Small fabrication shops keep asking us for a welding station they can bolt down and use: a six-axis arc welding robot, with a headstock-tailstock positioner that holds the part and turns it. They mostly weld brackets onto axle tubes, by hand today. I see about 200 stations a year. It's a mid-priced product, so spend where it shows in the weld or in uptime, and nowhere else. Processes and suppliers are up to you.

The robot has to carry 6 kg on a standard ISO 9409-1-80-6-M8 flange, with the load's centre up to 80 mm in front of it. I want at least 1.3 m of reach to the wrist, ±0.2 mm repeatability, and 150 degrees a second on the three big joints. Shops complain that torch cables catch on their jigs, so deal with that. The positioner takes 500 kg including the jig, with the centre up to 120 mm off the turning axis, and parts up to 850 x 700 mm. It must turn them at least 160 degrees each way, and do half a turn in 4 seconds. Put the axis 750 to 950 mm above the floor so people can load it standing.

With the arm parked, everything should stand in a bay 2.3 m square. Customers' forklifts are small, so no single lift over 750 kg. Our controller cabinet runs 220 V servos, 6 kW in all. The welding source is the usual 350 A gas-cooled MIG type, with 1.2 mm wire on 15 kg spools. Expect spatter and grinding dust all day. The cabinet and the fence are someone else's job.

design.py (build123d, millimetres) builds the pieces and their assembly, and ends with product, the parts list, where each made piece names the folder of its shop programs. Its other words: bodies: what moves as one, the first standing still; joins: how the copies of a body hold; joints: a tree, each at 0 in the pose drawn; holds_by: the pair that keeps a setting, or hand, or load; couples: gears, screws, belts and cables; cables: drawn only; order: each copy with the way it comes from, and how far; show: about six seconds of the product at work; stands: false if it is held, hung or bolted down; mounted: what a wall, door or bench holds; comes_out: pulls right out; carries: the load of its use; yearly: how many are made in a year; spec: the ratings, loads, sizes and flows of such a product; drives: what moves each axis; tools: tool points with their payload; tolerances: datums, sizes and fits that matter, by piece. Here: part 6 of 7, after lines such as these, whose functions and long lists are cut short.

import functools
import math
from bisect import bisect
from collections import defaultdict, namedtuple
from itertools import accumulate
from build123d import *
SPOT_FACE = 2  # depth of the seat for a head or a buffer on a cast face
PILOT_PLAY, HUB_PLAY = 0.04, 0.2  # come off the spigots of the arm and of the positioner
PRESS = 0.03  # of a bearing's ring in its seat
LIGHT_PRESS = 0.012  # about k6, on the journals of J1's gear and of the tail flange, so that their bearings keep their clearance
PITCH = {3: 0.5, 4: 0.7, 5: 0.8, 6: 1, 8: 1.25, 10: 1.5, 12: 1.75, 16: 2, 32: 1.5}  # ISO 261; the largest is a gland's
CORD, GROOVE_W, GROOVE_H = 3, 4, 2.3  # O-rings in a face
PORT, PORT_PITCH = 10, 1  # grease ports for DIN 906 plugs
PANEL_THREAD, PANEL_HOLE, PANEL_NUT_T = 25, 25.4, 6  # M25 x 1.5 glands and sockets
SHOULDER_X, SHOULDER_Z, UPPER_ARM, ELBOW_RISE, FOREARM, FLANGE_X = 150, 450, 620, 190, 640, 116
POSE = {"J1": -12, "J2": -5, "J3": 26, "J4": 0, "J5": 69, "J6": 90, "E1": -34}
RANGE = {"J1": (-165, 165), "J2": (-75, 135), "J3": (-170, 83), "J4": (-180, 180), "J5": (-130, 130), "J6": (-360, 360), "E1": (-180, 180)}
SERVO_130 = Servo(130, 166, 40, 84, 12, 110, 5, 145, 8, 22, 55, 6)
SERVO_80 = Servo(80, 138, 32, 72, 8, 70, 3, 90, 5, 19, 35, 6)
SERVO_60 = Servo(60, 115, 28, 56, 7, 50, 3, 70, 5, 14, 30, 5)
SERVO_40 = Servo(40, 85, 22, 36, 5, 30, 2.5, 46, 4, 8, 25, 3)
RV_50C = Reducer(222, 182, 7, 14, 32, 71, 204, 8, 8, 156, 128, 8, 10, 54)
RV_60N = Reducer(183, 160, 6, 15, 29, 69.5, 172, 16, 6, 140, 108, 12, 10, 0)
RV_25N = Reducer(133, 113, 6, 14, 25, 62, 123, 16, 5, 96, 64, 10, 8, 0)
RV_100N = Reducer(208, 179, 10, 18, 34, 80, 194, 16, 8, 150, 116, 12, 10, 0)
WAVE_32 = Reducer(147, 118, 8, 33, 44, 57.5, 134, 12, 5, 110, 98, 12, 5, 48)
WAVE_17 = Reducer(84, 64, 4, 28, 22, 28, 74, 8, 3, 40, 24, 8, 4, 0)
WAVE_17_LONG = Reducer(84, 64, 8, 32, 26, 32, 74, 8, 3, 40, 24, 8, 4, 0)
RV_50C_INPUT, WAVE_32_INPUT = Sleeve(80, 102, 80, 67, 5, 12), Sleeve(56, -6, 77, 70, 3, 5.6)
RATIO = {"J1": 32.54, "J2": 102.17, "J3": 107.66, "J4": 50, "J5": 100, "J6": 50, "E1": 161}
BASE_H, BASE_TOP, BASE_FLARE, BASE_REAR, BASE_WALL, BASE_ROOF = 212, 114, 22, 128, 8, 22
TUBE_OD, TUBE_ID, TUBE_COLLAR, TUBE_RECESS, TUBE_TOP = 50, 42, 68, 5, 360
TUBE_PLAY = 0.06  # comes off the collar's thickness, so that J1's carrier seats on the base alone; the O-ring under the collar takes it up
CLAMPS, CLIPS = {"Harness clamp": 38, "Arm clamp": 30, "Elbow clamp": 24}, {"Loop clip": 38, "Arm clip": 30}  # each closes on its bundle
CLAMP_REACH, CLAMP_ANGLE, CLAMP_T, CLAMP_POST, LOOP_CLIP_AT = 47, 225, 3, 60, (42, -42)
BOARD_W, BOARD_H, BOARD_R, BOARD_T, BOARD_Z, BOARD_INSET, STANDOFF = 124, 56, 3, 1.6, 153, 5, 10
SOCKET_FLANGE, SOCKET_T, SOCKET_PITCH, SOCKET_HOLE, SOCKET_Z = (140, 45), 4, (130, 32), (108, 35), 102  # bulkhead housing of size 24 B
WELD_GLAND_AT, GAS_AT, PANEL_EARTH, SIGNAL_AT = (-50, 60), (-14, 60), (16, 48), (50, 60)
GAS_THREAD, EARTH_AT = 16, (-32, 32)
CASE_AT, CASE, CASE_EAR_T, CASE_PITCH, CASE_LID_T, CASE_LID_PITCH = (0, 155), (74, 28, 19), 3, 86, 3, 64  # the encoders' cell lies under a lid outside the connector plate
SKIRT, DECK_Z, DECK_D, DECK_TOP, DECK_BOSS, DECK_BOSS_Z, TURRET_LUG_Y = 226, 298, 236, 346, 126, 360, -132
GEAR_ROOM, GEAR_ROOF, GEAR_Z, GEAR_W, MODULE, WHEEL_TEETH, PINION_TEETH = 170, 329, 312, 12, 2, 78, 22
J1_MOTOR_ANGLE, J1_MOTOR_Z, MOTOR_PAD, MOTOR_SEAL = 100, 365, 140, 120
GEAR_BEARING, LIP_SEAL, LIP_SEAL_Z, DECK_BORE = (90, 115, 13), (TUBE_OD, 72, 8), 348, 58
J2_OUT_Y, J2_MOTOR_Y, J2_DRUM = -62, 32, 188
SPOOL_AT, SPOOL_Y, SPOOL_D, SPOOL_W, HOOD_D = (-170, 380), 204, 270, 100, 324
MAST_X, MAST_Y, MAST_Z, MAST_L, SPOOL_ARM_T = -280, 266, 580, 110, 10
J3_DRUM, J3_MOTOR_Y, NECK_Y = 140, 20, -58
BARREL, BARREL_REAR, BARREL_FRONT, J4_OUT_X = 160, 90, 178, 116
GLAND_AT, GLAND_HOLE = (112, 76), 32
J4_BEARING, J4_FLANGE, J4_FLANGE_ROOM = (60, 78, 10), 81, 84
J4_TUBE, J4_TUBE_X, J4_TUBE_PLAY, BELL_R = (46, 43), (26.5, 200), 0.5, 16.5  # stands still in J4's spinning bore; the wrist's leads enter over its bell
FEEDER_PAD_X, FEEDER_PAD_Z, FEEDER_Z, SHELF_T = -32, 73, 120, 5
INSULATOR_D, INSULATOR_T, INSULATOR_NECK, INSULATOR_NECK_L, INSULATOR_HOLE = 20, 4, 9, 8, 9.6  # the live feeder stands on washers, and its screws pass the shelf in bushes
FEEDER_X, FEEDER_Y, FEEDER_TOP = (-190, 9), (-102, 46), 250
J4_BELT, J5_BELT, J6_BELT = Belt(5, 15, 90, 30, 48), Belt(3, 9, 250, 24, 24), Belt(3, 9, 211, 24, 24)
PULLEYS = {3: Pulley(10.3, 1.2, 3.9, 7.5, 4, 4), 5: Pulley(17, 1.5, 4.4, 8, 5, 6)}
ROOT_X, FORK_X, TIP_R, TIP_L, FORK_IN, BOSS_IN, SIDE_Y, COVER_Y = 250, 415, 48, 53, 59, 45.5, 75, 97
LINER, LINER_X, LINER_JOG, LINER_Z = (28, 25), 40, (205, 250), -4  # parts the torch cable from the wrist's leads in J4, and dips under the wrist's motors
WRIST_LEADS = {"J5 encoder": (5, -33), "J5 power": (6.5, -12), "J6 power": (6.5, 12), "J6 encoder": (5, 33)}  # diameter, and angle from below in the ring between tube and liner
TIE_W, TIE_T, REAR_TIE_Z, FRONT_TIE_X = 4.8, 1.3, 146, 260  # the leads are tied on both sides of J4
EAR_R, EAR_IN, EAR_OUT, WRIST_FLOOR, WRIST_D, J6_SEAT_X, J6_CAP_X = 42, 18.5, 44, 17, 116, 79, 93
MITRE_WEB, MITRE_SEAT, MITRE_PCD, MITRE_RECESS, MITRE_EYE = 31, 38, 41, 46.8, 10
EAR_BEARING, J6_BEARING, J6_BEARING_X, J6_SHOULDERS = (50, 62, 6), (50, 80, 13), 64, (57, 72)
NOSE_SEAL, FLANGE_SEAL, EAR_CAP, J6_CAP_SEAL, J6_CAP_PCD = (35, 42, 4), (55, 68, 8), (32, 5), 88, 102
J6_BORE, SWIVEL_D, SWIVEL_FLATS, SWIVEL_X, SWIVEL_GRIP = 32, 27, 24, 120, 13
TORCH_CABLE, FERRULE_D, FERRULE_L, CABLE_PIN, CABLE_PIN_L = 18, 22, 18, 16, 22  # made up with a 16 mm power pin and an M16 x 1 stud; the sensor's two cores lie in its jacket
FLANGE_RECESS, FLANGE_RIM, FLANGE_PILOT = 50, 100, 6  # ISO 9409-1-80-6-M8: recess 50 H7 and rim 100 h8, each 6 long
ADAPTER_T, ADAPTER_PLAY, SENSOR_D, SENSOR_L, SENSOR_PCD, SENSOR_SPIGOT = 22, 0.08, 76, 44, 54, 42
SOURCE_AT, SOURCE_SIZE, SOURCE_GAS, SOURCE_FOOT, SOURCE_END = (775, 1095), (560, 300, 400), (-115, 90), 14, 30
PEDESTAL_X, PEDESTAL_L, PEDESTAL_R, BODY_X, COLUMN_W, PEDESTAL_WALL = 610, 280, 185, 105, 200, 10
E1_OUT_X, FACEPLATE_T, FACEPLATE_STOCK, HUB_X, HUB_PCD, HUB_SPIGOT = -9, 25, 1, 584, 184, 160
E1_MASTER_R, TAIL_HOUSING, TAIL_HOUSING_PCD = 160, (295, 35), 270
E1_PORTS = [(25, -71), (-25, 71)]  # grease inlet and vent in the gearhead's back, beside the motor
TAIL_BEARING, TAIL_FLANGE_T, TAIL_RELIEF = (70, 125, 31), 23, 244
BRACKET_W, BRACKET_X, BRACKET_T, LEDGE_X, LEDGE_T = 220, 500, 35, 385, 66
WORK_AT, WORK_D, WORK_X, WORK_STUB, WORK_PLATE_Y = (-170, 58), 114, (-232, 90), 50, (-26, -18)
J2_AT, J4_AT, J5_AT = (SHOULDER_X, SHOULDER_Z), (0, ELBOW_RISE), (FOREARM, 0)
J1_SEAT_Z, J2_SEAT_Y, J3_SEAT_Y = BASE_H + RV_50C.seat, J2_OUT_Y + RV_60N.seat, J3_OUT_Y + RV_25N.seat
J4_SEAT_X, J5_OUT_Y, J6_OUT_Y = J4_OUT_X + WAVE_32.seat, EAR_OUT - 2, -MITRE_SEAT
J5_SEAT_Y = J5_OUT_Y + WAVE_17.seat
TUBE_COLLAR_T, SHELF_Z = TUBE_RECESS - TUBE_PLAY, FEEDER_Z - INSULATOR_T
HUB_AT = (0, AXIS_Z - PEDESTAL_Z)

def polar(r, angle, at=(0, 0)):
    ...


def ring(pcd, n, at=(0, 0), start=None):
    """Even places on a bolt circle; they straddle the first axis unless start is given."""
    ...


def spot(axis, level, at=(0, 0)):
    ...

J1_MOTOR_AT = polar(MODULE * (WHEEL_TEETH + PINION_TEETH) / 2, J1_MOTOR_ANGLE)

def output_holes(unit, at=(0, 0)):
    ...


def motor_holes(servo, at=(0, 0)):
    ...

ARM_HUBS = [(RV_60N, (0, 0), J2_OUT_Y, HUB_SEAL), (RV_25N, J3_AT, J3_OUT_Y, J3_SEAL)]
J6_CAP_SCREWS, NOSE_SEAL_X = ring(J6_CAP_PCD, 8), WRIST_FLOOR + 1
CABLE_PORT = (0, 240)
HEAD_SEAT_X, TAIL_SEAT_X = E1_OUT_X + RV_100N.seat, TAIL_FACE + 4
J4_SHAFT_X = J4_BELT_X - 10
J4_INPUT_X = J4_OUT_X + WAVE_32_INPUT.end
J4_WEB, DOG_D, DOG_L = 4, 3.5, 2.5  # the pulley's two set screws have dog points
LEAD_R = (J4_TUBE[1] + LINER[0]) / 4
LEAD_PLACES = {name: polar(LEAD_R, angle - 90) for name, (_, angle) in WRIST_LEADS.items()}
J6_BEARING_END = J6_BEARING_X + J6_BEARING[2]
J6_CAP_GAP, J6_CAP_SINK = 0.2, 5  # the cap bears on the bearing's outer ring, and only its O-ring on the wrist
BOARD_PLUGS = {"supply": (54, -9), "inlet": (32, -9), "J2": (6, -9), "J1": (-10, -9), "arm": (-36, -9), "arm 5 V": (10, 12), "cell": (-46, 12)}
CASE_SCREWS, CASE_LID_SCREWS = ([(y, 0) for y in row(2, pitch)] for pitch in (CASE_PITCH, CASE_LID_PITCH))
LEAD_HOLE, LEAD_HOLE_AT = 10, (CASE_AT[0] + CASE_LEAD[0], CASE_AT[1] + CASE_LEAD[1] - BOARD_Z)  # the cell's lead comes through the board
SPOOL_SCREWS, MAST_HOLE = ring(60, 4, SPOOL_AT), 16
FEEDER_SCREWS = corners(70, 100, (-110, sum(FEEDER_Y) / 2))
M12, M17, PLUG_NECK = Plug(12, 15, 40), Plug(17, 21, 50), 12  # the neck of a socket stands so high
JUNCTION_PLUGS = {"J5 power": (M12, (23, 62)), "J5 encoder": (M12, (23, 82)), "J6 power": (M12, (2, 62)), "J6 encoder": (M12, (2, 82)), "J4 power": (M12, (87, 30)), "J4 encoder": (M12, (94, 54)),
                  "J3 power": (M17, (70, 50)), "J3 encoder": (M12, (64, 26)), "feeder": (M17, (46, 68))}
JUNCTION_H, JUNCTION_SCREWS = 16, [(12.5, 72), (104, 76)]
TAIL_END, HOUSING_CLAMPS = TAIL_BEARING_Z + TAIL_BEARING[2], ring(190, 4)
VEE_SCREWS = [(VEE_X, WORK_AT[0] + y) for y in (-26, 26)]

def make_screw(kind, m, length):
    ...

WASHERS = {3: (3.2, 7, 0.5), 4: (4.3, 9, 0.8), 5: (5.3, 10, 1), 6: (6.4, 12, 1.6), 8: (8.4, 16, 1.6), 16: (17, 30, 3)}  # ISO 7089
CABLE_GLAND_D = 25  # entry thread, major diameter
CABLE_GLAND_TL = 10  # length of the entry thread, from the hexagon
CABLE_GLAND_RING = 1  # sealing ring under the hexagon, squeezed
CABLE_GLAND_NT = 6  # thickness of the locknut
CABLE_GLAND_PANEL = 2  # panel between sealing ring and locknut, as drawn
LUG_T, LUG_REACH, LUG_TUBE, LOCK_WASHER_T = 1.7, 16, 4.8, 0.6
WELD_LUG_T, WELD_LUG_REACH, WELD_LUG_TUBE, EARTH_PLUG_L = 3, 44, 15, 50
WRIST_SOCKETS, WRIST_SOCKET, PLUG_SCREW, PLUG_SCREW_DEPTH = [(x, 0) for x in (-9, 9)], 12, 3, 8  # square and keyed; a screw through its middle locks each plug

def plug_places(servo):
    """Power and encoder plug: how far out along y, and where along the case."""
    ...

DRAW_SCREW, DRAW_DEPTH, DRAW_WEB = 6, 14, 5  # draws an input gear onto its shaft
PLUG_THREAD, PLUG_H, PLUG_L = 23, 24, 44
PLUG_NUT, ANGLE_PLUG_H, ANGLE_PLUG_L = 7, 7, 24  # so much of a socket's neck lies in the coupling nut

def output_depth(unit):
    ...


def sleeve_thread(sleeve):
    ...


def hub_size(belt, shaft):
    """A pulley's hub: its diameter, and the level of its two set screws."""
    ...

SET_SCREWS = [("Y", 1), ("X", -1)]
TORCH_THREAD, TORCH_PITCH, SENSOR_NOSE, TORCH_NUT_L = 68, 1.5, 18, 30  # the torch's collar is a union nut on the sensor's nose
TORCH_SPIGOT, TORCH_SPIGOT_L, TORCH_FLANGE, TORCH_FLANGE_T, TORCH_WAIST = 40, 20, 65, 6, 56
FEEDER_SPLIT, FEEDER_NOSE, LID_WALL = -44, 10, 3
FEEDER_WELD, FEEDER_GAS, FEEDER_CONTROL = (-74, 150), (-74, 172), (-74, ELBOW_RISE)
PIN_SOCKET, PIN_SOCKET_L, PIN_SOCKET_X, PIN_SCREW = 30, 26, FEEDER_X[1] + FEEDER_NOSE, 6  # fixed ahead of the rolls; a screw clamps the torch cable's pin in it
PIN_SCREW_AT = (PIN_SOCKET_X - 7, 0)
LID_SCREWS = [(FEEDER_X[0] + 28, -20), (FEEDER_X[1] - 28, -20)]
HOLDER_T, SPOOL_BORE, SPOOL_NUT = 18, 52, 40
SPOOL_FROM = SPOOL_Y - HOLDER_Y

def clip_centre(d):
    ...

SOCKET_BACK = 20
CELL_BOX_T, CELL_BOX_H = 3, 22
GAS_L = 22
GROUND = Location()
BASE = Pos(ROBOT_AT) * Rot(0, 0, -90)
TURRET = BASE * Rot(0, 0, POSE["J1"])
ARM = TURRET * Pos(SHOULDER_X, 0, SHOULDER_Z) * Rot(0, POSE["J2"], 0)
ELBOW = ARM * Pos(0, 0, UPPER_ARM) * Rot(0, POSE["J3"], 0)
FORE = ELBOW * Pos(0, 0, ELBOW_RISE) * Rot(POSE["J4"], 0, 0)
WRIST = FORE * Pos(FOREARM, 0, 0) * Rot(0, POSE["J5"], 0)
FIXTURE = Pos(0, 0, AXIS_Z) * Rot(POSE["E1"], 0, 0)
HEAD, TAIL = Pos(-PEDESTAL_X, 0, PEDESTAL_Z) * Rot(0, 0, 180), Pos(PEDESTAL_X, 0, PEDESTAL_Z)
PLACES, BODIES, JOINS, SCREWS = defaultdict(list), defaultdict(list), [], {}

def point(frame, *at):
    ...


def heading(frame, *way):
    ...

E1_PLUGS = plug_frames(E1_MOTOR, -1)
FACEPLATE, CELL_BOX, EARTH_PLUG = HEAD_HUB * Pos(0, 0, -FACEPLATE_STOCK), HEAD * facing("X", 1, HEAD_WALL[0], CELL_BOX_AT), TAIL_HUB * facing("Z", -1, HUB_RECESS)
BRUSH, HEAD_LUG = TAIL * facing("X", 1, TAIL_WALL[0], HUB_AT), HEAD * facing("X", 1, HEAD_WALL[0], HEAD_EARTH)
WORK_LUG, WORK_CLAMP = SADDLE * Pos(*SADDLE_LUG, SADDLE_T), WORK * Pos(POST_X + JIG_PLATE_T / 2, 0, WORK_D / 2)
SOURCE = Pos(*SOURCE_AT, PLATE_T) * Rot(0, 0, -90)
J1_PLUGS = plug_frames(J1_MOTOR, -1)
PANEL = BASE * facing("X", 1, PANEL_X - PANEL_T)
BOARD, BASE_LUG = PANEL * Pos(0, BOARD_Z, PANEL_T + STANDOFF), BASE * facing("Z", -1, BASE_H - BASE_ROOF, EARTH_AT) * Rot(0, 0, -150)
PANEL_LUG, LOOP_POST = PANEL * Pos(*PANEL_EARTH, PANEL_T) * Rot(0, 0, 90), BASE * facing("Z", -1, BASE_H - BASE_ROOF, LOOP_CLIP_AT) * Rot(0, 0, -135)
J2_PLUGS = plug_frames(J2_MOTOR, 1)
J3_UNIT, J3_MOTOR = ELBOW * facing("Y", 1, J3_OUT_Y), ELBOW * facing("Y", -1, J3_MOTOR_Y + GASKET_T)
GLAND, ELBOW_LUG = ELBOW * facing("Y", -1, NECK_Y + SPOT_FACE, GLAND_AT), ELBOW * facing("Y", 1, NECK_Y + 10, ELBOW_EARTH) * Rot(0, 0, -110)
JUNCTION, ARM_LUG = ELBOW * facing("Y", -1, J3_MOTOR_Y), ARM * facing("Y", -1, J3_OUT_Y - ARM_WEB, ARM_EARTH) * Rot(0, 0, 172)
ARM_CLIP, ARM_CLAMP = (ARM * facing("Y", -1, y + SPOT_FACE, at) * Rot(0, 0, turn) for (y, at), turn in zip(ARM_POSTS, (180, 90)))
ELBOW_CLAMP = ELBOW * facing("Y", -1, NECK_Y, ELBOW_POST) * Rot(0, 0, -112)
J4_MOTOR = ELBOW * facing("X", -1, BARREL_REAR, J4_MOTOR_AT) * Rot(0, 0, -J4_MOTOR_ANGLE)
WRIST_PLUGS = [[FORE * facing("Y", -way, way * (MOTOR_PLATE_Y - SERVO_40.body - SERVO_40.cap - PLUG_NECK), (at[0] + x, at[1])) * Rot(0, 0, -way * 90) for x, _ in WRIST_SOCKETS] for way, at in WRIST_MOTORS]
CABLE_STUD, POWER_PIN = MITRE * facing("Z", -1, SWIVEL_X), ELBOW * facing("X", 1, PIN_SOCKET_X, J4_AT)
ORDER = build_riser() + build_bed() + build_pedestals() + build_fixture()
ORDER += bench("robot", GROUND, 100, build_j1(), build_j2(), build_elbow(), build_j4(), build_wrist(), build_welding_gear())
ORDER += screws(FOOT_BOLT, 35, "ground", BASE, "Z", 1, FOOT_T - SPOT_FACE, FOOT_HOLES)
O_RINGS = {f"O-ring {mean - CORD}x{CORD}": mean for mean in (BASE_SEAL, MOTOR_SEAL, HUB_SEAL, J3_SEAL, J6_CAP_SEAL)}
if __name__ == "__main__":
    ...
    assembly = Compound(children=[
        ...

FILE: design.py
        *[place * make_screw("ISO4762", 6, 10) for place in PLACES["Cap screw M6x10 with thread lock"]],  # Cap screw M6x10 with thread lock
        *[place * make_screw("ISO4762", 6, 16) for place in PLACES["Cap screw M6x16 with thread lock"]],  # Cap screw M6x16 with thread lock
        *[place * make_screw("ISO4762", 6, 25) for place in PLACES["Cap screw M6x25 with thread lock"]],  # Cap screw M6x25 with thread lock
        *[place * make_screw("ISO4762", 8, 20) for place in PLACES["Cap screw M8x20 with thread lock"]],  # Cap screw M8x20 with thread lock
        *[place * make_screw("ISO4762", 8, 25) for place in PLACES["Cap screw M8x25 with thread lock"]],  # Cap screw M8x25 with thread lock
        *[place * make_screw("ISO4762", 8, 30) for place in PLACES["Cap screw M8x30 with thread lock"]],  # Cap screw M8x30 with thread lock
        *[place * make_screw("ISO4762", 8, 35) for place in PLACES["Cap screw M8x35 with thread lock"]],  # Cap screw M8x35 with thread lock
        *[place * make_screw("ISO4762", 10, 30) for place in PLACES["Cap screw M10x30 with thread lock"]],  # Cap screw M10x30 with thread lock
        *[place * make_screw("ISO4762", 10, 35) for place in PLACES["Cap screw M10x35 with thread lock"]],  # Cap screw M10x35 with thread lock
        *[place * make_screw("ISO4762", 10, 40) for place in PLACES["Cap screw M10x40 with thread lock"]],  # Cap screw M10x40 with thread lock
        *[place * make_screw("ISO4762", 10, 80) for place in PLACES["Cap screw M10x80 with thread lock"]],  # Cap screw M10x80 with thread lock
        *[place * make_screw("ISO4762", 12, 20) for place in PLACES["Cap screw M12x20 with thread lock"]],  # Cap screw M12x20 with thread lock
        *[place * make_screw("ISO4762", 12, 40) for place in PLACES["Cap screw M12x40 with thread lock"]],  # Cap screw M12x40 with thread lock
        *[place * make_screw("ISO4762", 16, 25) for place in PLACES["Cap screw M16x25 with thread lock"]],  # Cap screw M16x25 with thread lock
        *[place * make_screw("ISO4762", 16, 35) for place in PLACES["Cap screw M16x35 with thread lock"]],  # Cap screw M16x35 with thread lock
        *[place * make_screw("ISO7380", 5, 12) for place in PLACES["Button screw M5x12"]],  # Button screw M5x12
        *[place * make_screw("ISO7380", 6, 12) for place in PLACES["Button screw M6x12"]],  # Button screw M6x12
    ])

ORANGE, WHITE, RED, YELLOW, BLACK = "#f09a10 paint", "#dfe3ea paint", "#cf4a1c paint", "#dcc01e paint", "#1b1b20 paint"
S235, IRON, DUCTILE, A356, AL = "mild steel S235", "cast iron", "ductile iron", "aluminium A356", "aluminium 6061-T6"
MADE = {
    **{name: (S235, WHITE) for name in ("Bed rail", "Bed tie", "Bed deck", "Bed seat", "Bed end", "Bed gusset", "Bed foot", "Floor pad")},
    **{name: (S235, BLACK) for name in ("Floor plate", "Riser foot", "Riser column", "Riser gusset", "Riser top", "Spool arm", "Feeder shelf")},
    **{f"Frame {name}": (S235, YELLOW) for name in ("deck", "side", "end", "inner side", "inner end", "rail sole", "end sole", "pad")},
    **{name: (S235, RED) for name in ("End cover", "Headstock cover", "Tailstock cover", "Faceplate")},
    **{name: (IRON, WHITE) for name in ("Headstock", "Tailstock")},
    **{name: (DUCTILE, ORANGE) for name in ("Base", "Turret", "Upper arm")},
    **{name: (A356, ORANGE) for name in ("Elbow", "Forearm", "Left cover", "Right cover", "Wrist")},
    **{name: ("case-hardening steel 16MnCr5", "steel") for name in ("J1 centre gear", "J1 pinion")},
    **{name: ("steel C45", "steel") for name in ("J1 guide tube", "J4 shaft", "J6 spindle")},
    **{name: (S235, "blackened steel") for name in ("Jig beam", "Jig stop", "Jig post")},
    **{name: ("PA12", "black plastic") for name in ("J4 belt cover", "J4 pulley cover", "J4 guide tube", "Cable liner", "Swivel lock")},
    **{name: (AL, "aluminium") for name in ("Wrist motor plate", "Ear cap")},
    **{name: ("stainless steel 304", "steel") for name in ("Ring gear shim", "Pinion shim")},
    **{name: ("copper", "copper") for name in ("Earth spindle", "Earth saddle")},
    "Drop bracket": (DUCTILE, RED), "Tail flange": ("steel C45", RED), "Tail bearing housing": (S235, "#8a8790 paint"), "Spindle bush": ("phenolic laminate", "brown plastic"), "Name plate": ("aluminium 5052-H32", "aluminium"),
    "Connector plate": (S235, ORANGE), "Battery board": ("FR4", "green plastic"), "J4 motor plate": (AL, ORANGE), "Junction lid": (S235, ORANGE), "Junction gasket": ("rubber NBR", "black rubber"),
    "J6 bearing cap": (AL, ORANGE), "Tool flange": ("steel C45", "blackened steel"), "Torch adapter": ("phenolic laminate", "#2233b0 paint"),
}


def bought(name, finish, grams, material="steel", threads=()):
    return {"bought": name, "finish": finish, "material": material, "grams": grams, "threads": list(threads)}


def threads(m, start, end, places=((0, 0),), male=False, axis="Z", pitch=None):
    return [{"male": male, "d": m, "pitch": pitch or PITCH[m], "from": list(spot(axis, start, at)), "to": list(spot(axis, end, at))} for at in places]


def servo_pieces(name, servo, rating, grams):
    title = f"AC servo motor {servo.side} mm, 220 V, {rating}, 23-bit multi-turn absolute encoder"
    sockets = [t for y, z in plug_places(servo) for t in threads(PLUG_THREAD, y, y - 8, [(0, z)], axis="Y", pitch=1)] if servo is SERVO_130 else []
    end = -servo.body - servo.cap - PLUG_NECK
    sockets += threads(PLUG_SCREW, end, end + PLUG_SCREW_DEPTH, WRIST_SOCKETS) if servo is SERVO_40 else []
    shaft = round(0.006 * servo.shaft ** 2 * (servo.body / 2 + servo.shaft_l))
    return {f"{name} stator": bought(title, "#141416 paint", grams - shaft, threads=sockets),
            f"{name} rotor": bought(title, "steel", shaft, threads=threads(DRAW_SCREW, servo.shaft_l, servo.shaft_l - DRAW_DEPTH) if servo is not SERVO_40 else [])}


def reducer_pieces(axis, gearing, title, grams, sleeve=None, finish=ORANGE):
    title = f"{title}, ratio {RATIO[axis]}:1"
    seat = threads(SERVO_130.screw, gearing.length, gearing.length - 16, motor_holes(SERVO_130)) + threads(PORT, gearing.length, gearing.length - 12, E1_PORTS, pitch=PORT_PITCH) if gearing is RV_100N else []
    return {f"{axis} reducer case": bought(title, finish, grams[0], threads=seat),
            f"{axis} reducer output": bought(title, "steel", grams[1], threads=threads(gearing.out_screw, 0, output_depth(gearing), output_holes(gearing))),
            f"{axis} reducer input": bought(title, "steel", grams[2], threads=threads(sleeve.screw, *sleeve_thread(sleeve), ring(sleeve.pcd, 6)) if sleeve else [])}


def pulley_piece(belt, teeth, shaft, grams):
    hub, level = hub_size(belt, shaft)
    holes = [t for axis, sign in SET_SCREWS for t in threads(PULLEYS[belt.pitch].screw, sign * hub / 2, sign * shaft / 2, [(0, level)], axis=axis)]
    return bought(f"timing pulley HTD {belt.pitch}M, {teeth} teeth, for {belt.width} mm, bore {shaft}", "aluminium", grams, "aluminium", holes)


def bearing_pieces(name, sizes, kind, outer, inner):
    title = f"{kind}, {' x '.join(map(str, sizes))}"
    return {f"{name} outer ring": bought(title, "steel", outer), f"{name} inner ring": bought(title, "steel", inner)}


def plug_piece(plug, kind, grams):
    return bought(f"{kind}, M{plug.thread} x 1, IP67", "black plastic", grams, "PA6", threads(plug.thread, -PLUG_NUT, 0, pitch=1))


def seal_piece(sizes, grams):
    return bought(f"rotary shaft seal {' x '.join(map(str, sizes))}, type A, nbr", "black rubber", grams, "rubber NBR")


def belt_piece(belt, grams):
    return bought(f"timing belt HTD {belt.pitch}M, {belt.pitch} mm pitch, {belt.width} wide, {belt.teeth * belt.pitch} long", "black rubber", grams, "rubber")


THIN, MITRES = "thin section bearing 60 x 78 x 10, radial, sealed, clearance C4, 11.4 kN", "spiral mitre gear pair, module 2, 30 teeth, case-hardened, ground and lapped as a pair"
SENSOR_SET = "torch collision sensor 24 V, normally closed, with endless rotary coupling for 350 A, gas and wire"
TORCH_SET, FEEDER_SET, SPOOL_SET = "MIG robot torch 350 A, gas-cooled, with neck and nozzle", "robot wire feeder 24 V 80 W, four rolls, with encoder, gas valve and torch socket", "spool holder with friction brake and hood"
BRUSH_SET, WIRE_SET, WELD_GLAND = "earth brush 400 A, 40 x 40, in a sprung holder on an insulating foot", "welding wire 1.2 mm, 15 kg, on its reel", "cable gland M25 x 1.5, cable 9 to 17 mm, nylon, IP68"
SOURCE_SET = "MIG welding inverter 350 A, 3 x 380 V, 18 kVA"
BOUGHT = {
    **{name: {"bought": f"{kind} M{m}x{length}", "finish": "blackened steel" if kind in ("ISO4762", "ISO4026") else "zinc steel"} for name, (kind, m, length) in SCREWS.items()},
    **{name: {"bought": f"ORING {mean - CORD}x{CORD}"} for name, mean in O_RINGS.items()},
    **{f"Washer M{m}": {"bought": f"ISO7089 M{m}", "finish": "zinc steel"} for m in WASHERS},
    **servo_pieces("J1 motor", SERVO_130, "1.5 kW, 4.8 N m, 3000 rpm, 24 V brake 16 N m", 8600),
    **servo_pieces("Main motor", SERVO_130, "1.5 kW, 7.2 N m, 2000 rpm, 24 V brake 16 N m", 9500),
    **servo_pieces("J3 motor", SERVO_80, "750 W, 2.4 N m, 3000 rpm, 24 V brake 3.2 N m", 3400),
    **servo_pieces("J4 motor", SERVO_60, "400 W, 1.27 N m, 3000 rpm, 24 V brake 1.5 N m", 1700),
    **servo_pieces("Wrist motor", SERVO_40, "100 W, 0.32 N m, 3000 rpm, 24 V brake 0.35 N m", 680),
    **reducer_pieces("J1", RV_50C, "hollow cycloidal reducer RV-50C", (6800, 6200, 1600), RV_50C_INPUT),
    **reducer_pieces("J2", RV_60N, "cycloidal reducer RV-60N with input gear", (3500, 5400, 330)),
    **reducer_pieces("J3", RV_25N, "cycloidal reducer RV-25N with input gear", (1500, 2300, 420)),
    **reducer_pieces("E1", RV_100N, "cycloidal reducer RV-100N, gearhead with input gear", (7600, 6300, 330)),
    **reducer_pieces("J4", WAVE_32, "large-bore hollow strain wave reducer size 32, bore 48, with crossed roller bearing", (2900, 820, 400), WAVE_32_INPUT, "steel"),
    **reducer_pieces("J5", WAVE_17, "flat strain wave reducer size 17 with crossed roller bearing", (440, 205, 14), finish="steel"),
    **reducer_pieces("J6", WAVE_17_LONG, "strain wave reducer size 17 with crossed roller bearing", (470, 200, 14), finish="steel"),
    **bearing_pieces("Gear bearing", GEAR_BEARING, "deep groove ball bearing 6818, clearance C3, 19 kN", 180, 100), **bearing_pieces("Ear bearing", EAR_BEARING, "thin section ball bearing 6710-2RS, sealed, clearance C3, 2.7 kN", 22, 12),
    **bearing_pieces("J6 bearing", J6_BEARING, "crossed roller bearing RB5013, 16.7 kN", 175, 95), **bearing_pieces("Tail bearing", TAIL_BEARING, "self-aligning ball bearing 2214-2RS, sealed, 36 kN", 980, 470),
    "J4 motor pulley": pulley_piece(J4_BELT, J4_BELT.driver, SERVO_60.shaft, 95), "J4 pulley": pulley_piece(J4_BELT, J4_BELT.driven, J4_BEARING[0], 110),
    "Wrist pulley 8": pulley_piece(J5_BELT, J5_BELT.driver, SERVO_40.shaft, 15),
    "Dog point screw M5x8 with thread lock": bought("set screw ISO 4028 M5 x 8, dog point", "blackened steel", 0.8, threads=threads(5, 0, DOG_L - 8, male=True)),
    "J4 belt": belt_piece(J4_BELT, 28), "J5 belt": belt_piece(J5_BELT, 17), "J6 belt": belt_piece(J6_BELT, 14),
    "Mitre ring gear": bought(MITRES, "steel", 95), "Mitre pinion": bought(MITRES + ", pinion", "steel", 175),
    "Thin bearing outer ring": bought(THIN, "steel", 70), "Thin bearing inner ring": bought(THIN, "steel", 38),
    "Earth brush foot": bought(BRUSH_SET, "brown plastic", 16, "phenolic laminate"), "Earth brush holder": bought(BRUSH_SET, "brass", 600, "brass"), "Earth brush": bought(BRUSH_SET, "dark grey", 290, "copper graphite"),
    "Earth plug": bought("cable end 50 mm2 with M12 stud, 400 A", "copper", 110, "copper", threads(12, 0, -18, male=True)), "Weld lug": bought("tubular cable lug 50 mm2, M10", "steel", 40, "copper, tinned"),
    "J1 lip seal": seal_piece(LIP_SEAL, 22), "Spindle seal": seal_piece(NOSE_SEAL, 2), "Flange seal": seal_piece(FLANGE_SEAL, 13),
    "Buffer": bought("polyurethane buffer sleeve 24 x 40 x 16, 92 Shore A", "black rubber", 15, "rubber"), "Small buffer": bought("polyurethane buffer sleeve 18 x 32 x 12, 92 Shore A", "black rubber", 8, "rubber"),
    "Grease plug": bought("taper screw plug DIN906 M10x1, steel, hexagon socket 5", "blackened steel", 4, threads=threads(PORT, 0, -8, male=True, pitch=PORT_PITCH)),
    "Motor gasket": bought("flange gasket of the 80 mm servo motor, 0.5 mm", "dark grey", 2, "rubber NBR, fibre-filled"), "Shim": bought("slotted machinery shim 50 x 50 x 2", "steel", 27, "stainless steel 304"),
    "Foot dowel": {"bought": "ISO2338 12x30"}, "Flange dowel": {"bought": "ISO2338 8x16"}, "Ledge dowel": {"bought": "ISO2338 10x30"}, "Jig dowel": {"bought": "ISO2338 8x20"},
    "Motor plug": bought("right-angle motor plug M23, keyed, 30 A", "aluminium", 75, "aluminium", threads(PLUG_THREAD, 0, -7, male=True, pitch=1)),
    "Encoder plug M23": bought("right-angle signal plug M23, 12 contacts, screened, keyed unlike the power plug", "aluminium", 75, "aluminium", threads(PLUG_THREAD, 0, -7, male=True, pitch=1)),
    "Power plug M12": plug_piece(M12, "straight plug, M-coded, 6 contacts, 8 A 630 V", 16), "Encoder plug M12": plug_piece(M12, "straight plug, A-coded, 8 contacts, screened", 16),
    "Wrist power plug": bought("right-angle motor plug, square, keyed, for an M3 locking screw, 6 contacts, 5 A 250 V, IP67", "black plastic", 10, "PA6"),
    "Wrist encoder plug": bought("right-angle encoder plug, square, keyed, for an M3 locking screw, 8 contacts, screened, IP67", "black plastic", 10, "PA6"),
    "Power plug M17": plug_piece(M17, "straight plug, keyed, 6 contacts, 20 A 630 V", 40), "Feeder plug M17": plug_piece(M17, "straight plug, keyed, 12 contacts, 8 A 60 V", 40),
    "Harness socket": bought("modular heavy-duty socket size 24 B, keyed, 6 contacts 40 A 690 V, 36 contacts 16 A 500 V and earth", "grey paint", 380, "aluminium"),
    "Signal socket": bought("panel socket M23, keyed, 26 signal contacts, 2 A 50 V", "black plastic", 60, "aluminium", threads(PANEL_THREAD, 0, -14, male=True, pitch=1.5)),
    "Gas fitting": bought("bulkhead push-in fitting for 8 mm hose, M16 x 1", "brass", 40, "brass", threads(GAS_THREAD, 0, -GAS_L, male=True, pitch=1)),
    "Gas fitting nut": bought("locknut M16 x 1", "brass", 6, "brass", threads(GAS_THREAD, 0, PANEL_NUT_T, pitch=1)),
    "Battery box": bought("in-line battery box for an encoder, with lithium cell 3.6 V", "black plastic", 25, "PA6"),
    "Battery case": bought("panel battery holder 1 x AA, with lead and 2-pin plug, IP54", "black plastic", 30, "PA6", threads(3, CASE[2], CASE[2] - 8, CASE_LID_SCREWS)),
    "Battery case lid": bought("screwed lid of the panel battery holder, with gasket", "black plastic", 7, "PA6"), "Encoder cell": bought("primary lithium cell ER14505, size AA, 3.6 V 2.4 Ah", "steel", 18),
    "Round socket": bought("hybrid panel socket M23, keyed, 4 power and 8 signal contacts, 30 A 500 V", "black plastic", 60, "aluminium", threads(PANEL_THREAD, 0, -14, male=True, pitch=1.5)),
    "Cable gland body": bought(WELD_GLAND, "black plastic", 9.9, "pa6", threads(CABLE_GLAND_D, CABLE_GLAND_RING, CABLE_GLAND_RING - CABLE_GLAND_TL, male=True, pitch=1.5)),
    "Cable gland seal": bought(WELD_GLAND, "black rubber", 3.2, "rubber"), "Cable gland dome nut": bought(WELD_GLAND, "black plastic", 6.2, "pa6"),
    "Cable gland locknut": bought(WELD_GLAND, "black plastic", 2.8, "pa6", threads(CABLE_GLAND_D, -CABLE_GLAND_PANEL, -CABLE_GLAND_PANEL - CABLE_GLAND_NT, pitch=1.5)),
    "Panel nut": bought("locknut M25 x 1.5", "zinc steel", 18, threads=threads(PANEL_THREAD, 0, PANEL_NUT_T, pitch=1.5)),
    "Earth lug": bought("bare ring terminal 4 mm2, M5", "steel", 1.5, "copper, tinned"), "Lock washer": bought("toothed lock washer DIN 6798 A 5.3", "zinc steel", 0.3),
    "Harness junction": bought("potted harness junction with nine keyed sockets, 20 A 630 V, IP67", "black plastic", 190, "PA6", threads(4, 0, 8, JUNCTION_SCREWS)
                               + [t for plug, at in JUNCTION_PLUGS.values() for t in threads(plug.thread, -PLUG_NECK, 0, [at], male=True, pitch=1)]),
    **{name: bought(f"rubber-lined cable clamp {d} mm, with foot", "zinc steel", d) for name, d in CLAMPS.items()},
    **{name: bought(f"rubber-lined P-clip {d} mm, DIN 3016", "zinc steel", d) for name, d in CLIPS.items()},
    **{f"{end} cable tie": bought(f"ratchet strap {TIE_W} x 200, nylon, 220 N, closed round a flat row of leads", "black plastic", 1, "PA6") for end in ("Rear", "Front")},
    "Conduit gland": bought("conduit gland M32", "black plastic", 25, "PA6", threads(GLAND_HOLE, 0, -9, male=True)),
    "Clamp post": bought("male-female hexagon standoff M6 x 60 + 10, 10 across flats, steel", "zinc steel", 40, threads=threads(6, 0, -10, male=True) + threads(6, CLAMP_POST, CLAMP_POST - 12)),
    "Standoff": bought("hexagon standoff M3 x 10, tapped through", "brass", 2, "brass", threads(3, 0, STANDOFF)),
    "Collision sensor": bought(SENSOR_SET, "aluminium", 690, "aluminium", threads(TORCH_THREAD, SENSOR_L + SENSOR_NOSE, SENSOR_L, male=True, pitch=TORCH_PITCH)),
    "Torch swivel": bought(SENSOR_SET, "black plastic", 200, "brass, sleeved", threads(CABLE_PIN, SWIVEL_X, SWIVEL_X + CABLE_PIN_L + 2, pitch=1)),
    "Torch cable stud": bought("crimped end of the torch cable, M16 x 1, 350 A, gas, wire and two signal contacts", "black plastic", 60, "brass, sleeved", threads(CABLE_PIN, 0, -CABLE_PIN_L, male=True, pitch=1)),
    "Torch cable pin": bought("crimped end of the torch cable, power pin 16 mm, 350 A, gas, wire and two signal contacts", "black plastic", 60, "brass, sleeved"),
    "Torch coupling": bought(TORCH_SET, "brass", 430, "brass"), "Torch body": bought(TORCH_SET, "black plastic", 340, "PA6-GF30"),
    "Torch nut": bought(TORCH_SET, BLACK, 180, "aluminium", threads(TORCH_THREAD, 1, SENSOR_NOSE + TORCH_FLANGE_T - 2, pitch=TORCH_PITCH)),
    "Torch neck": bought(TORCH_SET, "black rubber", 260, "copper"), "Torch nozzle": bought(TORCH_SET, "copper", 110, "copper"),
    "Wire feeder": bought(FEEDER_SET, "black plastic", 4300, "aluminium", threads(6, FEEDER_Z, FEEDER_Z + 12, FEEDER_SCREWS) + threads(5, FEEDER_TOP - LID_WALL, FEEDER_TOP - 15, LID_SCREWS)),
    "Wire feeder lid": bought(FEEDER_SET, "#23288f plastic", 130, "PC"),
    "Insulating washer": bought(f"insulating washer {INSULATOR_HOLE} x {INSULATOR_D} x {INSULATOR_T}", "black plastic", 1.3, "PA6-GF30 V0"),
    "Insulating bush": bought(f"insulating shoulder bush for M6, neck {INSULATOR_NECK} x {INSULATOR_NECK_L}, collar {INSULATOR_D} x {INSULATOR_T}", "black plastic", 1.8, "PA6-GF30 V0"),
    "Torch socket": bought(FEEDER_SET, "brass", 110, "brass", threads(PIN_SCREW, ELBOW_RISE + PIN_SOCKET / 2, ELBOW_RISE + CABLE_PIN / 2, [PIN_SCREW_AT])),
    "Spool holder": bought(SPOOL_SET, "black plastic", 600, threads=threads(8, 0, 14, ring(60, 4))), "Spool hood": bought(SPOOL_SET, "clear", 590, "PC"),
    "Spool hub": bought(SPOOL_SET, "black plastic", 280, "PA6", threads(SPOOL_NUT, SPOOL_FROM + SPOOL_W - 1, SPOOL_FROM + SPOOL_W + 12, male=True, pitch=3)),
    "Spool nut": bought("spool hub nut", "black plastic", 45, "PA6", threads(SPOOL_NUT, 0, 14, pitch=3)),
    "Wire reel": bought(WIRE_SET, "black plastic", 700, "PS"), "Welding wire": bought(WIRE_SET, "copper", 15000),
    "Wire mast": bought("wire liner inlet with insulating lining, M16 stud", "aluminium", 150, threads=threads(MAST_HOLE, 0, -SPOOL_ARM_T - 12, male=True)), "Mast nut": {"bought": "ISO4035 M16"},
    "Welding source": bought(SOURCE_SET, BLACK, 48000), "Welding source cover": bought(SOURCE_SET, "#1a2596 paint", 8000),
    "Vee block": bought("vee block 90 x 60, 90 degrees, hardened", "blackened steel", 2900, threads=threads(8, 0, 14, [(0, y - WORK_AT[0]) for _, y in VEE_SCREWS])),
    "Workpiece": {**bought("axle tube being welded", "#5c5646 paint", 7600, S235), "prop": True},
}


def hinge(name, on, moves, frame, *way):
    joint = {"name": name, "type": "hinge", "on": on, "moves": moves, "at": point(frame, 0, 0, 0), "axis": heading(frame, *way)}
    return {**joint, "range": [end - POSE[name] for end in RANGE[name]]} if name in RANGE else joint


def rotor(name, on, frame, *way):
    return hinge(name + " spin", on, name, frame, *way)


def geared(axis, follower, driver, sign):
    return {"follows": f"{follower} spin", "drive": axis, "ratio": sign * RATIO[axis], "between": [f"{axis} reducer input-1", f"{axis} reducer {driver}-1"], "unit": True}


def seat(axis, d, level, at=(0, 0), size="H7"):
    return {"at": list(spot(axis, level, at)), "d": d, "size": size, "ra": 1.6}


def level_face(axis, level, at, place):
    return {"at": list(spot(axis, level, at)), "place": place}


def journal(d, level, axis="Z"):
    return {**seat(axis, d, level, size=[-0.01, 0.01]), "ra": 0.8}

SEATS = {
    "Base": [seat("Z", RV_50C.out, BASE_H + 1.5), level_face("Z", BASE_H - TUBE_RECESS, (TUBE_COLLAR / 2 - 2, 0), TUBE_PLAY / 2)],
    "J1 guide tube": [level_face("Z", TUBE_COLLAR_T, (TUBE_COLLAR / 2 - 2, 0), TUBE_PLAY / 2)],
    "Turret": [seat("Z", RV_50C.body, J1_SEAT_Z + 10), {**seat("Z", GEAR_BEARING[1], GEAR_ROOF + 6), "position": 0.04}, seat("Z", LIP_SEAL[1], LIP_SEAL_Z + 4, size="H8"),
               {**seat("Z", SERVO_130.spigot, J1_MOTOR_Z - 3, J1_MOTOR_AT), "position": 0.06},  # holds the spur gears' centres
               seat("Y", RV_60N.body, J2_SEAT_Y + 10, J2_AT), seat("Y", SERVO_130.spigot, J2_MOTOR_Y - 3, J2_AT)],
    "Upper arm": [seat("Y", gearing.out, y + 1, at) for gearing, at, y, _ in ARM_HUBS],
    "Elbow": [seat("Y", RV_25N.body, J3_SEAT_Y + 10), seat("Y", SERVO_80.spigot, J3_MOTOR_Y - 2), seat("X", WAVE_32.out, J4_OUT_X + 1.5, J4_AT), seat("X", J4_BEARING[1], BARREL_REAR + 5, J4_AT)],
    "Forearm": [seat("X", WAVE_32.body, J4_SEAT_X + 6), *(seat("Y", WAVE_17.body, way * (J5_SEAT_Y - 6), J5_AT) for way in (1, -1)),
                level_face("Y", -J5_SEAT_Y, polar(WAVE_17.pcd / 2, 0, J5_AT), 0.1)],
    "Wrist": [seat("X", J6_BEARING[1], J6_BEARING_X + 6), seat("Y", WAVE_17.out, J5_OUT_Y + 0.6), {**seat("Y", EAR_BEARING[1], 3 - EAR_OUT), "position": 0.04},
              seat("X", NOSE_SEAL[1], NOSE_SEAL_X + 2, size="H8"), seat("Y", EAR_CAP[0], -EAR_IN - 2),
              level_face("X", J6_BEARING_X, (0, J6_BEARING[1] / 2 - 2), 0.03), level_face("Y", J5_OUT_Y, (0, WAVE_17.out / 2 - 2), 0.05)],
    "J6 bearing cap": [seat("Z", J6_BEARING[1] - PILOT_PLAY, J6_BEARING_END + 1.2, size="h7"), seat("Z", FLANGE_SEAL[1], J6_SEAT_X + 5, size="H8"), level_face("Z", J6_BEARING_END, (0, J6_BEARING[1] / 2 - 2), 0.03)],
    "Ear cap": [seat("Z", EAR_CAP[0] + 2 * PRESS, 2, size="h7")],
    "Headstock": [seat("X", RV_100N.body, HEAD_SEAT_X + 10, HUB_AT)],
    "Faceplate": [seat("Z", RV_100N.out, FACEPLATE_T - 3)],
    "Tail bearing housing": [seat("Z", TAIL_BEARING[1], TAIL_HOUSING[1] / 2)],
    "Tail flange": [journal(TAIL_BEARING[0] + LIGHT_PRESS, TAIL_END - 10)],
    "J1 centre gear": [journal(GEAR_BEARING[0] + LIGHT_PRESS, GEAR_ROOF - GEAR_Z + 6), seat("Z", RV_50C_INPUT.end_d, 1.2)],
    "J4 shaft": [journal(J4_BEARING[0] + PRESS, BARREL_REAR + J4_BEARING[2] / 2 - J4_SHAFT_X), seat("Z", WAVE_32_INPUT.end_d, J4_INPUT_X - J4_SHAFT_X + 1)],
    "J6 spindle": [journal(J6_BEARING[0] - PILOT_PLAY / 2, J6_BEARING_X + 4), journal(NOSE_SEAL[0] - PILOT_PLAY / 2, MITRE_SEAT - 4)],
    "Tool flange": [journal(J6_BEARING[0] - PILOT_PLAY / 2, J6_BEARING_END - 1), seat("Z", FLANGE_RECESS, FLANGE_X - 3), seat("Z", FLANGE_RIM, FLANGE_X - 3, size="h8")],
    "Torch adapter": [seat("Z", FLANGE_RIM + ADAPTER_PLAY, -2), seat("Z", SENSOR_SPIGOT, ADAPTER_T - 1.5)],
}
DATUMS = {  # the face on which a piece seats, and its register
    "Base": [[RV_50C.out_pcd / 2, 0, BASE_H], [RV_50C.out / 2, 0, BASE_H + 1.5]],
    "J1 guide tube": [[TUBE_COLLAR / 2 - 2, 0, 0], [TUBE_COLLAR / 2, 0, TUBE_COLLAR_T / 2]],
    "Turret": [[0, RV_50C.pcd / 2, J1_SEAT_Z], [0, RV_50C.body / 2, J1_SEAT_Z + 10]],
    "Forearm": [[FOREARM + WAVE_17.pcd / 2, J5_SEAT_Y, 0], [FOREARM + WAVE_17.body / 2, J5_SEAT_Y - 6, 0]],
    "Wrist": [[J6_SEAT_X, 0, J6_CAP_PCD / 2], [J6_BEARING_X + 6, 0, J6_BEARING[1] / 2]],
    "J6 bearing cap": [[0, J6_CAP_PCD / 2, J6_SEAT_X + J6_CAP_GAP], [0, (J6_BEARING[1] - PILOT_PLAY) / 2, J6_BEARING_END + 1.2]],
}


def drive(axis, name, number, rated, peak, speed):
    return {"joint": axis, "by": [f"{name} stator-{number}", f"{name} rotor-{number}"], "rated": rated, "peak": peak, "speed": speed, "brake": True}


# Electrics. The controller's cabinet, with its main switch, fuses, drives, brake outputs and two-channel stop circuit, is left out.
# Rails: 3 x 220 V from one drive a motor, 9 A lasting and 28 A peak on J1, J2 and E1, 13 A peak on J3, 8 A on J4, 3.3 A on J5 and J6; 24 V, 4 A, for the brakes, and 4 A for feeder, valve and sensor;
#   24 V, 0.25 A, to the battery board, which fuses it and makes the encoders' 5 V, 1 A; 3.6 V from the cell on the connector plate; 12 to 36 V, 350 A, from the welding source.
# Harness socket: motor and brake of J1 and of J2 by a screened lead each, 1.5 mm2, on the 40 A contacts; those of J3 to J6 and the feeder's motor and valve by the arm's power harness, on the 16 A contacts,
#   and from the junction by a lead each, 1 mm2 to J3 and 0.5 mm2 to J4, J5 and J6.
# Signal socket: by the battery board to the encoders of J1 and J2, and by the arm's signal harness and the junction to those of J3 to J6, each with a 5 V pair of its own, AWG 24.
#   The board also passes two pairs on to that harness: the feeder's encoder, and the 24 V loop of the collision sensor, which goes on by the feeder's lead and two cores of the torch cable.
# Headstock socket: motor, brake and encoder of E1, the last by its battery box. The stop buttons of cabinet, pendant and gate cut all seven drives, the wire and, by the source's control socket, the arc.
# Protective earth: connector plate, base, upper arm, elbow and headstock have a screw each; turret and forearm have it from the cases of their motors.
# Welding current: source, cable, feeder, torch cable, swivel, wire, work, copper saddle, earth cable, earth spindle, brush, return cable, source. Spindle and brush are insulated, so none passes a bearing.
#   Feeder, sensor and torch are live: the bushes and washers under the feeder, and the laminate torch adapter, part them from the earthed arm.
# Shielding gas: source, hose, fitting in the connector plate, hose, the feeder's valve, torch cable, swivel, nozzle.
X, Y, Z = (1, 0, 0), (0, 1, 0), (0, 0, 1)
BACK, RIGHT, DOWN = (-1, 0, 0), (0, -1, 0), (0, 0, -1)


def leg(body, frame, *marks):
    """Marks of a cable's way in a frame: a point, and after it its direction where that is fixed."""
    return [[body, point(frame, *mark[:3]), heading(frame, *mark[3]) if len(mark) > 3 else None] for mark in marks]


def cable(d, *legs, finish="black rubber"):
    marks = sum(legs, [])
    for before, mark, after in zip(marks, marks[1:], marks[2:]):
        mark[2] = mark[2] or heading(GROUND, *((Vector(mark[1]) - Vector(before[1])).normalized() + (Vector(after[1]) - Vector(mark[1])).normalized()))
    return {"d": d, "finish": finish, "through": marks}


def bundle(side, *legs):
    """The places along a way that several leads share; side is the x of the first, and the others follow it without twist."""
    places, before = [], None
    for body, at, way in cable(0, *legs)["through"]:
        side, way = Vector(side), Vector(way)
        side, before = side - (way + before) * (side.dot(way) / (1 + before.dot(way))) if before else side, way
        places.append((body, Plane(at, side, way).location))
    return places


def strand(places, x, y, way=1):
    return [mark for body, place in places[::way] for mark in leg(body, place, (x, y, 0, (0, 0, way)))]


def in_base(*marks):
    return leg("ground", BASE, *marks)


def on_turret(*marks):
    return leg("turret", TURRET, *marks)


def on_arm(*marks):
    return leg("upper arm", ARM, *marks)


def on_elbow(*marks):
    return leg("elbow", ELBOW, *marks)


def on_feeder(*marks):
    return leg("feeder", ELBOW, *marks)


def in_forearm(*marks):
    return leg("forearm", FORE, *marks)


def through_clip(body, post, name, way):
    x, z = clip_centre(CLIPS[name])
    return leg(body, post, (x, 0, CLAMP_POST + z, way))


def through_clamp(body, post, way):
    return leg(body, post, (-CLAMP_REACH, 0, CLAMP_POST + 11, way))


LEAD_WAVE, LEAD_WAVE_MARKS = 95, 8  # degrees round the liner

# Each lead's diameter, and its place in the J1 tube and in the arm's clamps
J1_LEADS = {"weld": (16, -7.5, -8), "power": (14, 7.5, -9), "signal": (9, 2, 1.5), "gas": (8, -14.5, 2.5), "J2 power": (11, 12.5, 4), "J1 power": (11, -7.5, 11), "J1 encoder": (6, 1, 15.5), "J2 encoder": (6, 8, 13.5)}
ARM_LEADS = {"weld": (-7, 0), "power": (8, 0), "signal": (1.3, 9.5), "gas": (1.3, -9)}

# The harness is clamped on the turret and at the far end of a free loop in the base, so that J1's turn spreads over both tube and loop.
# From that clip to the connector plate each lead has a service loop, so that the plate draws out 80 mm with its plugs in place.
BASE_LOOP = bundle(heading(BASE, 1, 0, 0), in_base((0, 0, BASE_H - BASE_ROOF, DOWN), (-47, 23, 105), (-39, 89, 46), (21, 93, 22), (71, 23, 45), (96, -24, 124)), through_clip("ground", LOOP_POST, "Loop clip", RIGHT))
ARM_RUN = bundle(heading(TURRET, 1, 0, 0), on_turret((0, -112, 432, (0, -1, -0.25)), (2, -189, 371), (64, -205, 279)), on_arm((5, -191, -155), (18, -135, -34)), through_clip("upper arm", ARM_CLIP, "Arm clip", RIGHT),
                 on_arm((11, -126, 110), (11, -133, 293), (3, -133, 419), (0, -132, 505, Z), (0, -139, 531, (0, -0.5, 0.87)), (0, -158, 550, (0, -0.87, 0.5))), through_clamp("upper arm", ARM_CLAMP, Z))
CONDUIT = bundle(heading(ARM, 0, 0, 1), leg("upper arm", ARM_CLAMP, (-CLAMP_REACH - 7, 4, CLAMP_POST + 54, Z)), on_arm((33, -298, 559), (117, -307, 581), (177, -243, 610), (137, -104, 638)), leg("elbow", GLAND, (0, 0, 22, DOWN)))
TO_JUNCTION = CONDUIT + [("elbow", CONDUIT[-1][1] * Pos(0, 0, 22 + J3_MOTOR_Y - JUNCTION_H - NECK_Y - SPOT_FACE))]


def harness(name, start, *rest, finish="black rubber"):
    d, x, y = J1_LEADS[name]
    return cable(d, start, strand(BASE_LOOP, x, -y, -1), on_turret((x, y, DECK_BOSS_Z + 16, Z)), *rest, finish=finish)


def up_arm(name):
    return strand(ARM_RUN, *ARM_LEADS[name])


def from_junction(name):
    plug, at = JUNCTION_PLUGS[name]
    return leg("elbow", JUNCTION, (*at, PLUG_NUT - PLUG_NECK - plug.length, DOWN))


def into_plug(body, plug):
    return leg(body, plug, (PLUG_L, 0, PLUG_H, BACK))


def into_motor(servo, place, which):
    y, z = plug_places(servo)[which]
    return leg("elbow", place, (0, y + 6, z, RIGHT))


def at_board(name, way=Z):
    return leg("ground", BOARD, (*BOARD_PLUGS[name], BOARD_T + 6, way))


def at_panel(y, z, inside):
    return leg("ground", PANEL, (y, z, inside, Z))


def into_lug(body, place):
    return leg(body, place, (LUG_REACH, 0, LUG_TUBE / 2, BACK))


def wrist_lead(name, plug, behind, ahead):
    """From the junction over the bell, and through J4 between tube and liner. It lies there in a wave, whose slack lets it wind half a turn round the liner each way."""
    (d, angle), (y, z), start = WRIST_LEADS[name], LEAD_PLACES[name], J4_TUBE_X[0] + BELL_R
    tied, marks = polar((LINER[0] + d) / 2, angle - 90, (0, LINER_Z)), []
    for k in range(LEAD_WAVE_MARKS + 1):
        phase, run = 2 * math.pi * k / LEAD_WAVE_MARKS, FRONT_TIE_X - start - 8
        x, turn, rate = start + 8 + run * k / LEAD_WAVE_MARKS, angle - 90 + LEAD_WAVE * (1 - math.cos(phase)) / 2, math.radians(LEAD_WAVE) * math.pi * math.sin(phase) / run
        dip = LINER_Z * min(1, max(0, (x - LINER_JOG[0]) / (LINER_JOG[1] - LINER_JOG[0])))
        marks.append((x, *polar(LEAD_R, turn, (0, dip)), (1, *polar(LEAD_R * rate, turn + 90))))
    return cable(d, from_junction(name), on_elbow(*behind, (J4_TUBE_X[0] - d / 2, y, REAR_TIE_Z, Z), (J4_TUBE_X[0] - d / 2, y, ELBOW_RISE + z - BELL_R - d / 2 - 1, Z), (start + 1, y, ELBOW_RISE + z, X)), leg("elbow", ELBOW * Pos(0, *J4_AT), *marks[:LEAD_WAVE_MARKS // 2]),
                 in_forearm(*marks[LEAD_WAVE_MARKS // 2:-1], (FRONT_TIE_X, *tied, X), *ahead), leg("forearm", plug, (ANGLE_PLUG_L, 0, ANGLE_PLUG_H, BACK)))


def to_feeder(x, y, at, bend, *marks):
    """Over the hub of J3 in a free loop, and from the elbow's clamp to the feeder's front."""
    return on_arm(*marks) + leg("elbow", ELBOW_CLAMP, (x - CLAMP_REACH, y, CLAMP_POST + 11, DOWN)) + on_elbow(bend) + on_feeder((FEEDER_X[1] + FEEDER_NOSE, *at, BACK))


TERMINAL_X, FLOOR_Z, GREEN, HOSE = -SOURCE_SIZE[0] / 2 - 16, 9, "#8fb81e plastic", "black plastic"
CABLES = [
    harness("weld", leg("ground", SOURCE, (TERMINAL_X, -80, 90, BACK)) + in_base((-575, 480, -440), (-490, 280, -465), (-385, 110, -340), (-330, 10, -97), (-277, -36, 29)) + at_panel(*WELD_GLAND_AT, -32) + at_panel(*WELD_GLAND_AT, 12) + in_base((-62, -52, 19), (-9, -82, 28), (28, -107, 105)),
            on_turret((-8, -37, 430)), up_arm("weld"), to_feeder(4, 0, FEEDER_WELD, (61, -89, 138), (11, -239, 573), (28, -307, 635), (78, -291, 699), (117, -213, 711))),
    harness("power", at_panel(-36, SOCKET_Z, SOCKET_BACK) + in_base((-44, -64, 37), (-7, -83, 51), (24, -79, 125)), on_turret((8, -41, 429)), up_arm("power"), strand(TO_JUNCTION, 0, 4.5)),
    harness("signal", at_board("arm") + in_base((-99, -22, 127), (-41, -48, 64), (24, -81, 140)), on_turret((2, -35, 438)), up_arm("signal"), strand(TO_JUNCTION, 0, -7)),
    harness("gas", at_panel(*GAS_AT, GAS_L) + in_base((-79, -23, 44), (-52, -78, 32), (23, -108, 125)), on_turret((-20, -18, 410)), up_arm("gas"),
            to_feeder(-8, 0, FEEDER_GAS, (65, -86, 155), (0, -234, 581), (14, -287, 640), (69, -293, 718), (124, -218, 729)), finish=HOSE),
    harness("J1 power", at_panel(-12, SOCKET_Z, SOCKET_BACK) + in_base((-96, -15, 83), (-37, -84, 62), (15, -86, 152)), on_turret((-24, 8, 409), (-140, -11, 429), (-140, -8, 493)), into_plug("turret", J1_PLUGS[0])),
    harness("J1 encoder", at_board("J1") + in_base((-117, -10, 135), (-38, -26, 87), (-4, -74, 170)), on_turret((-49, 17, 442), (-129, 18, 499), (-108, 25, 547)), into_plug("turret", J1_PLUGS[1])),
    harness("J2 power", at_panel(12, SOCKET_Z, SOCKET_BACK) + in_base((-70, 3, 50), (-35, -30, 52), (-10, -63, 121)),
            on_turret((53, 29, 431), (82, 87, 397), (91, 94, 285), (49, 140, 268), (44, 178, 318)), into_plug("turret", J2_PLUGS[0])),
    harness("J2 encoder", at_board("J2") + in_base((-79, 18, 120), (-47, -57, 91), (36, -73, 159)),
            on_turret((32, 28, 423), (68, 72, 403), (89, 124, 313), (80, 197, 299), (69, 220, 355)), into_plug("turret", J2_PLUGS[1])),
    cable(28, strand(CONDUIT, 0, 0), finish="dark grey rubber"),  # no cable, but the corrugated conduit round the arm's harness
    cable(9, at_panel(SIGNAL_AT[0] - 3, SIGNAL_AT[1], 14), in_base((-98, 42, 77), (-96, 31, 125)), at_board("inlet", DOWN)),
    cable(3, at_panel(SIGNAL_AT[0] + 6, SIGNAL_AT[1], 14), in_base((-119, 57, 76), (-115, 55, 128)), at_board("supply", DOWN)),
    cable(3, leg("ground", BOARD, (*LEAD_HOLE_AT, 2 - STANDOFF, Z), (*LEAD_HOLE_AT, BOARD_T + 6, Z), (-34, 11, 20)), at_board("cell", DOWN)),
    cable(4, at_board("arm 5 V"), leg("ground", BOARD, (-9, 1.5, 29), (BOARD_PLUGS["arm"][0] + 7, BOARD_PLUGS["arm"][1], BOARD_T + 6, DOWN))),  # these pairs go into the signal harness behind its plug
    cable(8, leg("ground", SOURCE, (TERMINAL_X, *SOURCE_GAS, BACK)), in_base((-535, 465, -440), (-460, 300, -468), (-365, 140, -345), (-320, 46, -90), (-262, -6, 42)), at_panel(*GAS_AT, 8 - GAS_L), finish=HOSE),
    cable(9, from_junction("J3 power"), on_elbow((73, 139, 86), (26, 150, 96)), into_motor(SERVO_80, J3_MOTOR, 0)),
    cable(5, from_junction("J3 encoder"), on_elbow((60, 128, 55), (18, 166, 79)), into_motor(SERVO_80, J3_MOTOR, 1)),
    cable(6.5, from_junction("J4 power"), on_elbow((124, 107, 10), (174, 55, 39)), into_motor(SERVO_60, J4_MOTOR, 0)),
    cable(5, from_junction("J4 encoder"), on_elbow((119, 93, 49), (200, 62, 48)), into_motor(SERVO_60, J4_MOTOR, 1)),
    cable(9, from_junction("feeder"), on_elbow((10, 124, 97), (-153, 72, 107), (-250, 6, 148), (-243, -58, 183)), on_feeder((FEEDER_X[0] - 14, *FEEDER_CONTROL, X))),
    wrist_lead("J5 power", WRIST_PLUGS[0][0], [(34, 93, 88), (40, 83, 113), (21, 12, 119)], [(288, -23, -25), (294, -44, -20)]),
    wrist_lead("J5 encoder", WRIST_PLUGS[0][1], [(27, 85, 103), (30, 69, 123), (15, 15, 110)], [(284, -25, -16), (305, -51, -12)]),
    wrist_lead("J6 power", WRIST_PLUGS[1][0], [(8, 94, 96), (14, 76, 122), (17, 18, 123)], [(305, 13, -29), (345, 46, -20)]),
    wrist_lead("J6 encoder", WRIST_PLUGS[1][1], [(3, 85, 100), (11, 73, 132), (22, 23, 128)], [(312, 19, -22), (363, 50, -14)]),
    # The torch cable is fixed at both ends, so the wire's way from the rolls to the tip keeps its length; it bows in the fork, with the slack for 55 mm of radius at both ends of J5.
    cable(TORCH_CABLE, leg("feeder", POWER_PIN, (0, 0, FERRULE_L, Z)), in_forearm((LINER_JOG[1], 0, LINER_Z / 2, X), (365, 0, -6.5, X), (FORK_X, 0, -1, (1, 0, 0.25)), (482, 0, 26, (1, 0, 0.42)), (548, 0, 43, X), (612, 0, 22, (1, 0, -0.73))),
          leg("wrist", WRIST, (WRIST_FLOOR, 0, -1, (1, 0, 0.15))), leg("wrist", CABLE_STUD, (0, 0, FERRULE_L, DOWN))),
    cable(8, on_turret((MAST_X, MAST_Y, MAST_Z + MAST_L, Z), (MAST_X, MAST_Y - 42, 778), (-280, 70, 690), (-262, -130, 610), (-215, -300, 730), (-150, -305, 935), (-84, -204, 1090)),
          on_elbow((-322, -90, 116)), on_feeder((FEEDER_X[0] - 24, 0, ELBOW_RISE, X)), finish="#1f6fd6 plastic"),  # the liner; the wire in it is left out
    cable(1.2, on_turret((SPOOL_AT[0] - 123, MAST_Y, SPOOL_AT[1] + 8, (0.07, 0, 1)), (MAST_X, MAST_Y, MAST_Z - 18, (0.07, 0, 1))), finish="copper"),
    cable(11, leg("ground", HEAD, (PEDESTAL_L - 12, -4, CABLE_PORT[1], BACK), (181, -80, 330), (192, -118, 520)), into_plug("ground", E1_PLUGS[0])),
    cable(6, leg("ground", HEAD, (PEDESTAL_L - 12, 5, CABLE_PORT[1] + 3, BACK), (209, -21, 330), (162, -125, 560), (111, -114, 657)), leg("ground", CELL_BOX, (0, -8, CELL_BOX_H, DOWN))),
    cable(6, leg("ground", CELL_BOX, (0, 8, CELL_BOX_H, Z)), leg("ground", HEAD, (169, -111, 683), (238, -101, 638)), into_plug("ground", E1_PLUGS[1])),
    cable(4, at_panel(36, SOCKET_Z, SOCKET_BACK), in_base((-111, 51, 92), (-88, 99, 147)), into_lug("ground", BASE_LUG), finish=GREEN),
    cable(4, at_panel(44, SOCKET_Z - 6, SOCKET_BACK), in_base((-117, 24, 113), (-116, 7, 101)), into_lug("ground", PANEL_LUG), finish=GREEN),
    cable(4, leg("ground", HEAD, (PEDESTAL_L - 12, 4, CABLE_PORT[1] - 6, BACK), (199, 29, 270), (151, 51, 490), (80, 56, 566)), into_lug("ground", HEAD_LUG), finish=GREEN),
    cable(4, leg("elbow", JUNCTION, (70, 70, JUNCTION_H, Z)), on_elbow((81, -34, 77)), into_lug("elbow", ELBOW_LUG), finish=GREEN),
    cable(4, strand(TO_JUNCTION, -9, -2, -1), on_arm((-27, -186, 556), (-45, -156, 616), (-37, -128, 636)), into_lug("upper arm", ARM_LUG), finish=GREEN),
    cable(14, leg("fixture", WORK_LUG, (WELD_LUG_REACH, 0, WELD_LUG_TUBE / 2, X)), leg("fixture", FIXTURE, (379, -20, 7), (BRACKET_X - 40, 0, 0, X)), leg("fixture", EARTH_PLUG, (0, 0, EARTH_PLUG_L, DOWN))),
